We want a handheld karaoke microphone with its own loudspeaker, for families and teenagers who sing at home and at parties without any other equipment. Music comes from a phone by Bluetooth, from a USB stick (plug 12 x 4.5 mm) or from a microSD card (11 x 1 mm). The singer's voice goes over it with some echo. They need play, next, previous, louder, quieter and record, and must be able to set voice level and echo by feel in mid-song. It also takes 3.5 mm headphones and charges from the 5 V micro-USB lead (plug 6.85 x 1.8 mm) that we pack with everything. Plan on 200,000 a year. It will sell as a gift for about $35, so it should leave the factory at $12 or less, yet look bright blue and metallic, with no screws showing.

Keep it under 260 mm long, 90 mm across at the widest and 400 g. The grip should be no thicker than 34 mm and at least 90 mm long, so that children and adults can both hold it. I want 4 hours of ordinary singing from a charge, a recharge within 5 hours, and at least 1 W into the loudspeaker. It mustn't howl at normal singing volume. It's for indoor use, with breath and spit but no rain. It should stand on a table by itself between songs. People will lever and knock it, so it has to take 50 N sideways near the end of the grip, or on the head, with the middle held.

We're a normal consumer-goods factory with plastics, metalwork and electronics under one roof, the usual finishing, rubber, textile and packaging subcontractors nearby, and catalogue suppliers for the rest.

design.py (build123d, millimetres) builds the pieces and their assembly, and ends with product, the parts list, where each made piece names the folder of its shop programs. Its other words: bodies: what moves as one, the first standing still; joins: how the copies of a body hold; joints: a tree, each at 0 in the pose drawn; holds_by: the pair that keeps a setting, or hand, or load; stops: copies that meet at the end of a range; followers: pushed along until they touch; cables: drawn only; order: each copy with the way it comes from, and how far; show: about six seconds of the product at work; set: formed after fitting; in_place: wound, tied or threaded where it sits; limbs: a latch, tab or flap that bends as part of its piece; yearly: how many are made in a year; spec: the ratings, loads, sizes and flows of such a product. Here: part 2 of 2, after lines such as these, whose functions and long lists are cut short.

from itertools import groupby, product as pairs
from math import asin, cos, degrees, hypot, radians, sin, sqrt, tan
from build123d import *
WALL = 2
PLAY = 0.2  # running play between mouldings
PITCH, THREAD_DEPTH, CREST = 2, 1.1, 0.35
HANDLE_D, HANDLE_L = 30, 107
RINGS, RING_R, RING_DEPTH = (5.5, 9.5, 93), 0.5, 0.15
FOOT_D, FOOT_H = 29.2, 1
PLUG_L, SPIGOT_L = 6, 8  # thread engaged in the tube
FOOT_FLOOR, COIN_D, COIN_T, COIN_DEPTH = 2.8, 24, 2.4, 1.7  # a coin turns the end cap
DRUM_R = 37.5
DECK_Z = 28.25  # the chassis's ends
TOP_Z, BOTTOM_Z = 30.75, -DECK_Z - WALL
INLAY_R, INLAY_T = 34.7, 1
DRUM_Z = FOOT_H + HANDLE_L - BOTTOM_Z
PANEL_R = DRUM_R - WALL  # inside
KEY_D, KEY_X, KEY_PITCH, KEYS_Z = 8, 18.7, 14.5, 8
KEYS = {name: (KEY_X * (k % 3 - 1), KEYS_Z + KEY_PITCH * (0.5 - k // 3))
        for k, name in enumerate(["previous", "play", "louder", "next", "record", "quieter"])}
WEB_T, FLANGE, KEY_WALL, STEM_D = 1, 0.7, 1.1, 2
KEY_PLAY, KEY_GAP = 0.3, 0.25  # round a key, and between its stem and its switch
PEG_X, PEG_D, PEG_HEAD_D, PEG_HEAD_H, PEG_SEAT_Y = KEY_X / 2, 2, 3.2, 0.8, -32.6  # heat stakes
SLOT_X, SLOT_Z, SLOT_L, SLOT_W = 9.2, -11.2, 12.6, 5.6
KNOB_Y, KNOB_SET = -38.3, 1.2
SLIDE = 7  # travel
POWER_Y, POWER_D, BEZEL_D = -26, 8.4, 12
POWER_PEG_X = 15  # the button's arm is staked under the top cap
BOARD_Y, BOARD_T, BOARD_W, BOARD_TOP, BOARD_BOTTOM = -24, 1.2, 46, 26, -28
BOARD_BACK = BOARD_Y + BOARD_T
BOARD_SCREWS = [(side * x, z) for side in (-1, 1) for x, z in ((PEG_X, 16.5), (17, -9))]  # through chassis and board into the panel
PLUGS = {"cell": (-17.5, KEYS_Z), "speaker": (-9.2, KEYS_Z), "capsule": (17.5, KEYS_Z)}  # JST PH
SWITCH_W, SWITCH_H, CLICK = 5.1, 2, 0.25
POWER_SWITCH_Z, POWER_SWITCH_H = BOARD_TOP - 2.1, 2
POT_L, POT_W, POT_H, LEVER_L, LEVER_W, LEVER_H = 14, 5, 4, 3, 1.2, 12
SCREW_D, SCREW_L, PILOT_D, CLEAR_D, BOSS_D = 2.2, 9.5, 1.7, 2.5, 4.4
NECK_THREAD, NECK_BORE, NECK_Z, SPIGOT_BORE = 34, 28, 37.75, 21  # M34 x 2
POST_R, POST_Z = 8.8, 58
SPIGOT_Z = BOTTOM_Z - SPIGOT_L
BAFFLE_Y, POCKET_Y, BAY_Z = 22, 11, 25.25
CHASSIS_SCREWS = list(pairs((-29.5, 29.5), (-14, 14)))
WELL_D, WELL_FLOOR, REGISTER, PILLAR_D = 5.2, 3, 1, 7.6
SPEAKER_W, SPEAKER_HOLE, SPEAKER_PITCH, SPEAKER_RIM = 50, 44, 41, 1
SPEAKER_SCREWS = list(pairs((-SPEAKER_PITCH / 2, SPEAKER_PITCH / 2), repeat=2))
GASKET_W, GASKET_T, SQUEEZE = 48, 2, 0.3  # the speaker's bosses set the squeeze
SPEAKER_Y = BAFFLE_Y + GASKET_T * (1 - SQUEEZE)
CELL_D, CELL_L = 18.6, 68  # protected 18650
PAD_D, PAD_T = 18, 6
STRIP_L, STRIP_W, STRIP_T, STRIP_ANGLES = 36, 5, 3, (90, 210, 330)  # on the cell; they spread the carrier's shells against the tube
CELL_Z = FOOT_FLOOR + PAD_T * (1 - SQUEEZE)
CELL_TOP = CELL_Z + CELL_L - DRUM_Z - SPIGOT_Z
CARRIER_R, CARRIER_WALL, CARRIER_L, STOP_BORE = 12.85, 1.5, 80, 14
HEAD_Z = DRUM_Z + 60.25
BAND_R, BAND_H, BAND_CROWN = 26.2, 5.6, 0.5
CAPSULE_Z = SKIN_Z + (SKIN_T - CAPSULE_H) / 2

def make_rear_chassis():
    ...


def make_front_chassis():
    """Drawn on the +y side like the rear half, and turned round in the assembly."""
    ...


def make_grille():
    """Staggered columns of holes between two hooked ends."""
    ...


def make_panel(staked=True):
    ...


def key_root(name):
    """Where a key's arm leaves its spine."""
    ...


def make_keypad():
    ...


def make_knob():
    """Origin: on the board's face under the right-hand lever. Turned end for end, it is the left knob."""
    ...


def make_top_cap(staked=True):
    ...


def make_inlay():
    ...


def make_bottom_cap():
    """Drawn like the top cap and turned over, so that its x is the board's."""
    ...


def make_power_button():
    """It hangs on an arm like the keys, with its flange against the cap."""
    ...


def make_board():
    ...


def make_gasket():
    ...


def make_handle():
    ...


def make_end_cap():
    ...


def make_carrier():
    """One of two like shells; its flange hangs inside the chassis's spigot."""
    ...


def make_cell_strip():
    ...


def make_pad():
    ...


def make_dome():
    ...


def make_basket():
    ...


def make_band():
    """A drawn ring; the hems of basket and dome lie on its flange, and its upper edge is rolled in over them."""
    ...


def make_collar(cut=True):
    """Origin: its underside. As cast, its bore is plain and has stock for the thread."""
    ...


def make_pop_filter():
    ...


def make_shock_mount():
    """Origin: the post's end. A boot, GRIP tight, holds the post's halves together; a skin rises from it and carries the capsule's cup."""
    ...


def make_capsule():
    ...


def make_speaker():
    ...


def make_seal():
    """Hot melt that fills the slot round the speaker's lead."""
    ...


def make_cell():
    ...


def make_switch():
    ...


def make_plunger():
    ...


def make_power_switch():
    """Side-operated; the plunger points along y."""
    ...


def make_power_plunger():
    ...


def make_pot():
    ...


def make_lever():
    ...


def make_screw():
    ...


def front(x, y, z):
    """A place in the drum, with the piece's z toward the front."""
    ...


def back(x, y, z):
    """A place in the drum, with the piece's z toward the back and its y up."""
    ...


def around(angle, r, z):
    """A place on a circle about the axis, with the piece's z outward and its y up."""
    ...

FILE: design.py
if __name__ == "__main__":
    drum, head, battery = Location((0, 0, DRUM_Z)), Location((0, 0, HEAD_Z)), Location((0, 0, DRUM_Z + SPIGOT_Z))
    screw, switch, plunger, pot, lever = make_screw(), make_switch(), make_plunger(), make_pot(), make_lever()
    knob, carrier, strip = make_knob(), make_carrier(), make_cell_strip()
    assembly = Compound(children=[
        drum * make_rear_chassis(),  # Rear chassis-1
        drum * Rot(0, 0, 180) * make_front_chassis(),  # Front chassis-1
        back(0, BAFFLE_Y - GASKET_T * SQUEEZE / 2, 0) * make_gasket(),  # Speaker gasket-1
        back(0, SPEAKER_Y, 0) * make_speaker(),  # Speaker-1
        *[back(x, SPEAKER_Y + SPEAKER_RIM, z) * screw for x, z in SPEAKER_SCREWS],  # Screw
        *[back(x, WELL_FLOOR, z) * screw for x, z in CHASSIS_SCREWS],  # Screw
        *[back(x, BOARD_BACK + WALL, z) * screw for x, z in BOARD_SCREWS],  # Screw
        front(0, WALL / 2 - POCKET_Y, 0) * make_seal(),  # Slot seal-1
        drum * make_grille(),  # Grille-1
        drum * make_panel(),  # Panel-1
        drum * make_keypad(),  # Keypad-1
        back(0, BOARD_Y, 0) * make_board(),  # Main board-1
        *[front(x, BOARD_Y, z) * switch for x, z in KEYS.values()],  # Key switch
        *[front(x, BOARD_Y, z) * plunger for x, z in KEYS.values()],  # Key plunger
        front(0, BOARD_Y, POWER_SWITCH_Z) * make_power_switch(),  # Power switch-1
        front(0, BOARD_Y, POWER_SWITCH_Z) * make_power_plunger(),  # Power plunger-1
        *[front(x, BOARD_Y, SLOT_Z) * pot for x in (-SLOT_X, SLOT_X)],  # Potentiometer
        *[front(x, BOARD_Y, SLOT_Z + KNOB_SET) * lever for x in (-SLOT_X, SLOT_X)],  # Wiper lever
        Location((-SLOT_X, BOARD_Y, DRUM_Z + SLOT_Z + KNOB_SET), (0, 180, 0)) * knob,  # Slider knob-1
        Location((SLOT_X, BOARD_Y, DRUM_Z + SLOT_Z + KNOB_SET)) * knob,  # Slider knob-2
        Location((0, POWER_Y, DRUM_Z)) * make_power_button(),  # Power button-1
        drum * make_top_cap(),  # Top cap-1
        Location((0, 0, DRUM_Z + TOP_Z - INLAY_T)) * make_inlay(),  # Top inlay-1
        drum * Rot(0, 180, 0) * make_bottom_cap(),  # Bottom cap-1
        Location((0, 0, FOOT_H)) * make_handle(),  # Handle-1
        Location((0, 0, 0)) * make_end_cap(),  # End cap-1
        *[battery * Rot(0, 0, turn) * carrier for turn in (0, 180)],  # Cell carrier
        Location((0, 0, CELL_Z)) * make_cell(),  # Cell-1
        *[around(angle, (CELL_D / 2 + CARRIER_R - CARRIER_WALL - STRIP_T) / 2, CELL_Z + CELL_L / 2) * strip for angle in STRIP_ANGLES],  # Cell strip
        Location((0, 0, FOOT_FLOOR - PAD_T * SQUEEZE / 2)) * make_pad(),  # Foam pad-1
        drum * Pos(0, 0, POST_Z) * make_shock_mount(),  # Shock mount-1
        drum * Pos(0, 0, POST_Z + CAPSULE_Z) * make_capsule(),  # Capsule-1
        drum * Pos(0, 0, TOP_Z) * make_collar(),  # Collar-1
        head * make_basket(),  # Mesh basket-1
        head * make_pop_filter(),  # Pop filter-1
        head * make_band(),  # Band-1
        head * make_dome(),  # Mesh dome-1
    ])

BLUE = "#159ac4 chrome"  # vacuum metallised under blue lacquer
SATIN = "#1683ab anodised"

SWITCH, SIDE_SWITCH = "tact switch 5.1 x 5.1 x 2, 1.6 N, 0.25 mm", "side tact switch 4.5 x 3.4, 1.6 N, 0.25 mm"
POT = "slide potentiometer 10k, 7 mm travel, 1 N"
SLIDERS = {"voice": (1, -SLOT_X), "echo": (2, SLOT_X)}
PLUNGERS = {name: f"Key plunger-{k}" for k, name in enumerate(KEYS, 1)}


def copies(name, first, last):
    return [f"{name}-{k}" for k in range(first, last + 1)]


def limb(name):
    """A key swings until its switch bottoms; its arm bends and twists, and is taken as a hinge"""
    (x, z), (root_x, root_z) = KEYS[name], key_root(name)
    way, reach = 1 if x > root_x else -1, KEY_D / 2 + FLANGE + 0.05
    xs = sorted([root_x + way * 0.05, x + way * reach])
    return {"name": name, "of": "Keypad-1", "box": [[xs[0], -DRUM_R - WALL, z - reach], [xs[1], BOARD_Y, z + reach]],
            "at": [root_x, -sqrt((PANEL_R - WEB_T / 2) ** 2 - root_x ** 2), root_z], "axis": [0, 0, way], "range": [0, swing(name)]}


def swing(name):
    return round(degrees((KEY_GAP + CLICK) / (abs(KEYS[name][0] - key_root(name)[0]) + STEM_D / 2)), 1)


def lead(colour, plug, pin, *way):
    """A wire from a pin of a plug on the board along way: points in the drum with their directions."""
    x, z = PLUGS[plug]
    start = [((-x + pin, BOARD_BACK + rise, z), BACK) for rise in (0, 6)]
    return {"d": 0.9, "finish": f"{colour} plastic", "through": [["frame", [x, y, DRUM_Z + z], list(to)] for (x, y, z), to in start + list(way)]}


UP, DOWN, BACK, FRONT, SCREWED = (0, 0, 1), (0, 0, -1), (0, 1, 0), (0, -1, 0), {"lead": PITCH, "at": [0, 0, 0]}
POWER_ROOT = POWER_PEG_X - PEG_D - PLAY
POWER_SWING = round(degrees((KEY_GAP + CLICK) / (POWER_ROOT + STEM_D / 2)), 1)
product = {
    "name": "Handheld Bluetooth karaoke microphone",
    "yearly": 200000,
    "pieces": {
        "Rear chassis": {"folder": "rear_chassis", "material": "ABS", "finish": "black plastic"},
        "Front chassis": {"folder": "front_chassis", "material": "ABS", "finish": "black plastic"},
        "Speaker gasket": {"folder": "gasket", "material": "foam", "finish": "black foam"},
        "Grille": {"folder": "grille", "material": "steel DC01", "finish": "#a9abad paint"},
        "Panel": {"folder": "panel", "material": "ABS", "finish": "white plastic", "set": True},
        "Keypad": {"folder": "keypad", "material": "ABS", "finish": BLUE},
        "Main board": {"folder": "board", "material": "FR4", "finish": "red plastic"},
        "Slider knob": {"folder": "knob", "material": "ABS", "finish": BLUE},
        "Power button": {"folder": "power_button", "material": "ABS", "finish": BLUE},
        "Top cap": {"folder": "top_cap", "material": "ABS", "finish": BLUE, "set": True},
        "Top inlay": {"folder": "inlay", "material": "ABS", "finish": "white plastic"},
        "Bottom cap": {"folder": "bottom_cap", "material": "ABS", "finish": BLUE},
        "Handle": {"folder": "handle", "material": "aluminium 6063-T6", "finish": SATIN},
        "End cap": {"folder": "end_cap", "material": "ABS", "finish": BLUE},
        "Cell carrier": {"folder": "carrier", "material": "ABS", "finish": "white plastic"},
        "Cell strip": {"folder": "cell_strip", "material": "foam", "finish": "black foam"},
        "Foam pad": {"folder": "pad", "material": "foam", "finish": "black foam"},
        "Shock mount": {"folder": "shock_mount", "material": "silicone", "finish": "black rubber"},
        "Collar": {"folder": "collar", "material": "zinc", "finish": BLUE},
        # Basket and dome are no stock parts: a wire weaver presses them to this shape from stock cloth
        "Mesh basket": {"bought": "microphone grille basket 49 mm, woven wire mesh 0.55 x 3, tinted", "material": "steel", "finish": BLUE, "grams": 11.4},
        "Mesh dome": {"bought": "microphone grille dome 49 mm, woven wire mesh 0.55 x 3, tinted", "material": "steel", "finish": BLUE, "grams": 9.5},
        "Band": {"folder": "band", "material": "steel DC01", "finish": BLUE, "set": True},
        "Pop filter": {"folder": "pop_filter", "material": "foam", "finish": "black foam"},
        "Screw": {"bought": f"TAPPING {SCREW_D}x{SCREW_L}"},
        "Slot seal": {"bought": "hot-melt glue, EVA resin", "material": "resin", "finish": "white plastic", "grams": 0.08},
        "Speaker": {"bought": "loudspeaker 50 mm, 4 ohm 5 W", "finish": "black plastic", "grams": 55},
        "Capsule": {"bought": "electret microphone capsule 9.7 x 6.7", "finish": "aluminium", "grams": 1},
        "Cell": {"bought": "18650 Li-ion battery pack 3.7 V 2000 mAh with protection board, NTC thermistor and 150 mm lead with JST PH plug", "finish": "blue plastic", "grams": 44},
        "Key switch": {"bought": SWITCH, "finish": "steel", "grams": 0.1},
        "Key plunger": {"bought": SWITCH, "finish": "brass", "grams": 0.02},
        "Power switch": {"bought": SIDE_SWITCH, "finish": "steel", "grams": 0.1},
        "Power plunger": {"bought": SIDE_SWITCH, "finish": "black plastic", "grams": 0.02},
        "Potentiometer": {"bought": POT, "finish": "steel", "grams": 0.8},
        "Wiper lever": {"bought": POT, "finish": "black plastic", "grams": 0.1}},
    # Head, handle and end cap unscrew for service; they are tight in use and so belong to the frame
    "bodies": {"frame": [], "power plunger": ["Power plunger-1"],
               **{name: [f"Slider knob-{k}", f"Wiper lever-{k}"] for name, (k, x) in SLIDERS.items()},
               **{f"{name} plunger": [copy] for name, copy in PLUNGERS.items()}},
    "joins": [["Panel-1", "Keypad-1", "stake"], ["Top inlay-1", "Top cap-1", "glue"], ["Mesh basket-1", "Collar-1", "glue"],
              ["Band-1", "Mesh basket-1", "crimp"], ["Band-1", "Mesh dome-1", "crimp"],
              ["Top cap-1", "Power button-1", "stake"], ["Shock mount-1", "Rear chassis-1", "snap"], ["Capsule-1", "Shock mount-1", "press"],
              ["Slot seal-1", "Front chassis-1", "glue"], ["Foam pad-1", "End cap-1", "glue"],
              *[[copy, "Cell-1", "glue"] for copy in copies("Cell strip", 1, 3)],
              *[[f"Slider knob-{k}", f"Wiper lever-{k}", "press"] for k in (1, 2)],
              *[[copy, "Main board-1", "solder"] for copy in [*copies("Key switch", 1, 6), "Power switch-1", *copies("Potentiometer", 1, 2)]]],
    "joints": [
        *[{"name": name, "type": "slide", "on": "frame", "moves": name, "at": [x, BOARD_Y - POT_H, DRUM_Z + SLOT_Z], "axis": UP,
           "range": [-SLIDE / 2 - KNOB_SET, SLIDE / 2 - KNOB_SET], "holds_by": [f"Potentiometer-{k}", f"Wiper lever-{k}"]} for name, (k, x) in SLIDERS.items()],
        *[{"name": f"{name} switch", "type": "slide", "on": "frame", "moves": f"{name} plunger", "at": [x, BOARD_Y, DRUM_Z + z], "axis": [0, 1, 0],
           "range": [0, CLICK]} for name, (x, z) in KEYS.items()],
        {"name": "power switch", "type": "slide", "on": "frame", "moves": "power plunger", "at": [0, BOARD_Y - 1.65, DRUM_Z + POWER_SWITCH_Z], "axis": DOWN, "range": [0, CLICK]}],
    "limbs": [*[limb(name) for name in KEYS],
              {"name": "power", "of": "Power button-1", "box": [[-BEZEL_D / 2, -BEZEL_D / 2, BOARD_TOP - 1], [POWER_ROOT, BEZEL_D / 2, TOP_Z + 1]],
               "at": [POWER_ROOT, POWER_Y, DRUM_Z + DECK_Z - WEB_T / 2], "axis": FRONT, "range": [0, POWER_SWING]}],
    "followers": [*[{"joint": f"{name} switch", "between": [copy, name], "toward": -1} for name, copy in PLUNGERS.items()],
                  {"joint": "power switch", "between": ["Power plunger-1", "power"], "toward": -1}],
    "stops": [{"joint": name, "at": end * SLIDE / 2 - KNOB_SET, "between": [f"Wiper lever-{k}", f"Potentiometer-{k}"]} for name, (k, x) in SLIDERS.items() for end in (-1, 1)],
    "cables": [  # each lead plugs into the board, and has 60 mm of slack
        *[lead(colour, "cell", pin, ((6 + pin * 0.55, -POCKET_Y - 3, -8), DOWN), ((pin * 0.55, -POCKET_Y - 1.5, -DECK_Z + 1), DOWN), ((pin * 0.55, -POCKET_Y + 2, -DECK_Z - 2), BACK),
               ((pin * 0.55, 0, SPIGOT_Z + WALL * 2), DOWN), ((pin, 0, SPIGOT_Z + CELL_TOP), DOWN))
          for colour, pin in (("red", 2), ("black", 0), ("white", -2))],
        *[lead(colour, "speaker", pin, ((pin, -POCKET_Y, 0), BACK), ((pin * 4, -5, 12), UP), ((pin * 4, SPEAKER_Y - 10.5, 18.5), BACK)) for colour, pin in (("red", 1), ("black", -1))],
        *[lead(colour, "capsule", pin, ((pin * 0.8, -POCKET_Y - 3, 13), UP), ((pin * 0.8, -POCKET_Y - 2, DECK_Z - 1), UP), ((pin * 0.8, -POCKET_Y + 3, DECK_Z + 3), BACK),
               ((pin * 0.8, 0, NECK_Z), UP), ((pin * 1.27, 0, POST_Z + CAPSULE_Z - 2), UP)) for colour, pin in (("red", 1), ("black", -1))]],
    "order": [
        {"put": ["Rear chassis-1"]},
        {"group": "battery", "steps": [
            {"put": ["Cell-1"]},
            *[{"put": [f"Cell strip-{k}"], "from": [round(cos(radians(angle)), 3), round(sin(radians(angle)), 3), 0], "travel": 10} for k, angle in enumerate(STRIP_ANGLES, 1)]]},
        {"group": "carrier", "steps": [{"put": ["Cell carrier-1"]}, {"put": ["@battery"], "from": FRONT, "travel": 25}, {"put": ["Cell carrier-2"], "from": FRONT, "travel": 25}]},
        {"put": ["@carrier"], "from": FRONT, "travel": 30},
        {"put": ["Front chassis-1"], "from": FRONT, "travel": 30},
        {"put": copies("Screw", 5, 8), "from": BACK, "travel": 40},
        {"put": ["Slot seal-1"], "in_place": "poured"},
        {"group": "pickup", "steps": [{"put": ["Shock mount-1"]}, {"put": ["Capsule-1"], "from": UP, "travel": 12}]},
        {"put": ["@pickup"], "from": UP, "travel": 12},
        {"group": "controls", "steps": [
            {"put": ["Main board-1"]},
            *[{"put": [f"Key switch-{k}", f"Key plunger-{k}"], "from": FRONT, "travel": 10} for k in range(1, 7)],
            {"put": ["Power switch-1", "Power plunger-1"], "from": FRONT, "travel": 10},
            *[{"put": [f"Potentiometer-{k}", f"Wiper lever-{k}"], "from": FRONT, "travel": 10} for k in (1, 2)],
            {"put": copies("Slider knob", 1, 2), "from": FRONT, "travel": 15},
            {"group": "fascia", "steps": [{"put": ["Keypad-1"]}, {"put": ["Panel-1"], "from": FRONT, "travel": 20}]},
            {"put": ["@fascia"], "from": FRONT, "travel": 25}]},
        {"put": ["@controls"], "from": FRONT, "travel": 25},
        {"put": copies("Screw", 9, 12), "from": BACK, "travel": 70},
        {"put": ["Speaker gasket-1"], "from": BACK, "travel": 20},
        {"put": ["Speaker-1"], "from": BACK, "travel": 40},
        {"put": copies("Screw", 1, 4), "from": BACK, "travel": 25},
        {"put": ["Grille-1"], "from": UP, "travel": 95},  # its hooks slide down between chassis and panel, and the caps shut it in
        {"put": ["Bottom cap-1"], "from": DOWN, "travel": 105},
        {"put": ["Handle-1"], "path": [[0, 0, -SPIGOT_L], [0, 0, -95]], **SCREWED},
        {"group": "foot", "steps": [{"put": ["End cap-1"]}, {"put": ["Foam pad-1"], "from": UP, "travel": 10}]},
        {"put": ["@foot"], "path": [[0, 0, -PLUG_L], [0, 0, -6]], **SCREWED},
        {"group": "lid", "steps": [
            {"put": ["Power button-1"]}, {"put": ["Top cap-1"], "from": UP, "travel": 10}, {"put": ["Top inlay-1"], "from": UP, "travel": 10}]},
        {"put": ["@lid"], "from": UP, "travel": 45},
        {"group": "head", "steps": [
            {"put": ["Mesh basket-1"]}, {"put": ["Pop filter-1"], "from": UP, "travel": 30}, {"put": ["Mesh dome-1"], "from": UP, "travel": 35},
            {"put": ["Band-1"], "from": DOWN, "travel": 30}, {"put": ["Collar-1"], "from": DOWN, "travel": 10}]},
        {"put": ["@head"], "path": [[0, 0, 8], [0, 0, 32]], **SCREWED}],

    "show": [{"move": {"power": POWER_SWING}, "seconds": 0.5}, {"light": True, "seconds": 0.5}, {"move": {"power": 0}, "seconds": 0.3},
             *[{"move": {name: angle}, "seconds": 0.3} for name in ("play", "next", "louder") for angle in (swing(name), 0)],
             {"move": {"voice": -SLIDE / 2 - KNOB_SET}, "seconds": 0.8}, {"move": {"voice": SLIDE / 2 - KNOB_SET, "echo": -SLIDE / 2 - KNOB_SET}, "seconds": 1.2},
             {"move": {"voice": 0, "echo": 0}, "seconds": 0.9}],
    "spec": {"size": [75, 75, 230], "volts": 3.7, "run_hours": 4, "loads": [  # a hand's lever on the handle's end, and a knock on the head
        {"on": "Handle-1", "newtons": 50, "way": [0, 1, 0], "at": [0, -HANDLE_D / 2, RINGS[1]]},
        {"on": "Band-1", "newtons": 50, "way": [0, 1, 0], "at": [0, -BAND_R, HEAD_Z]}]}}
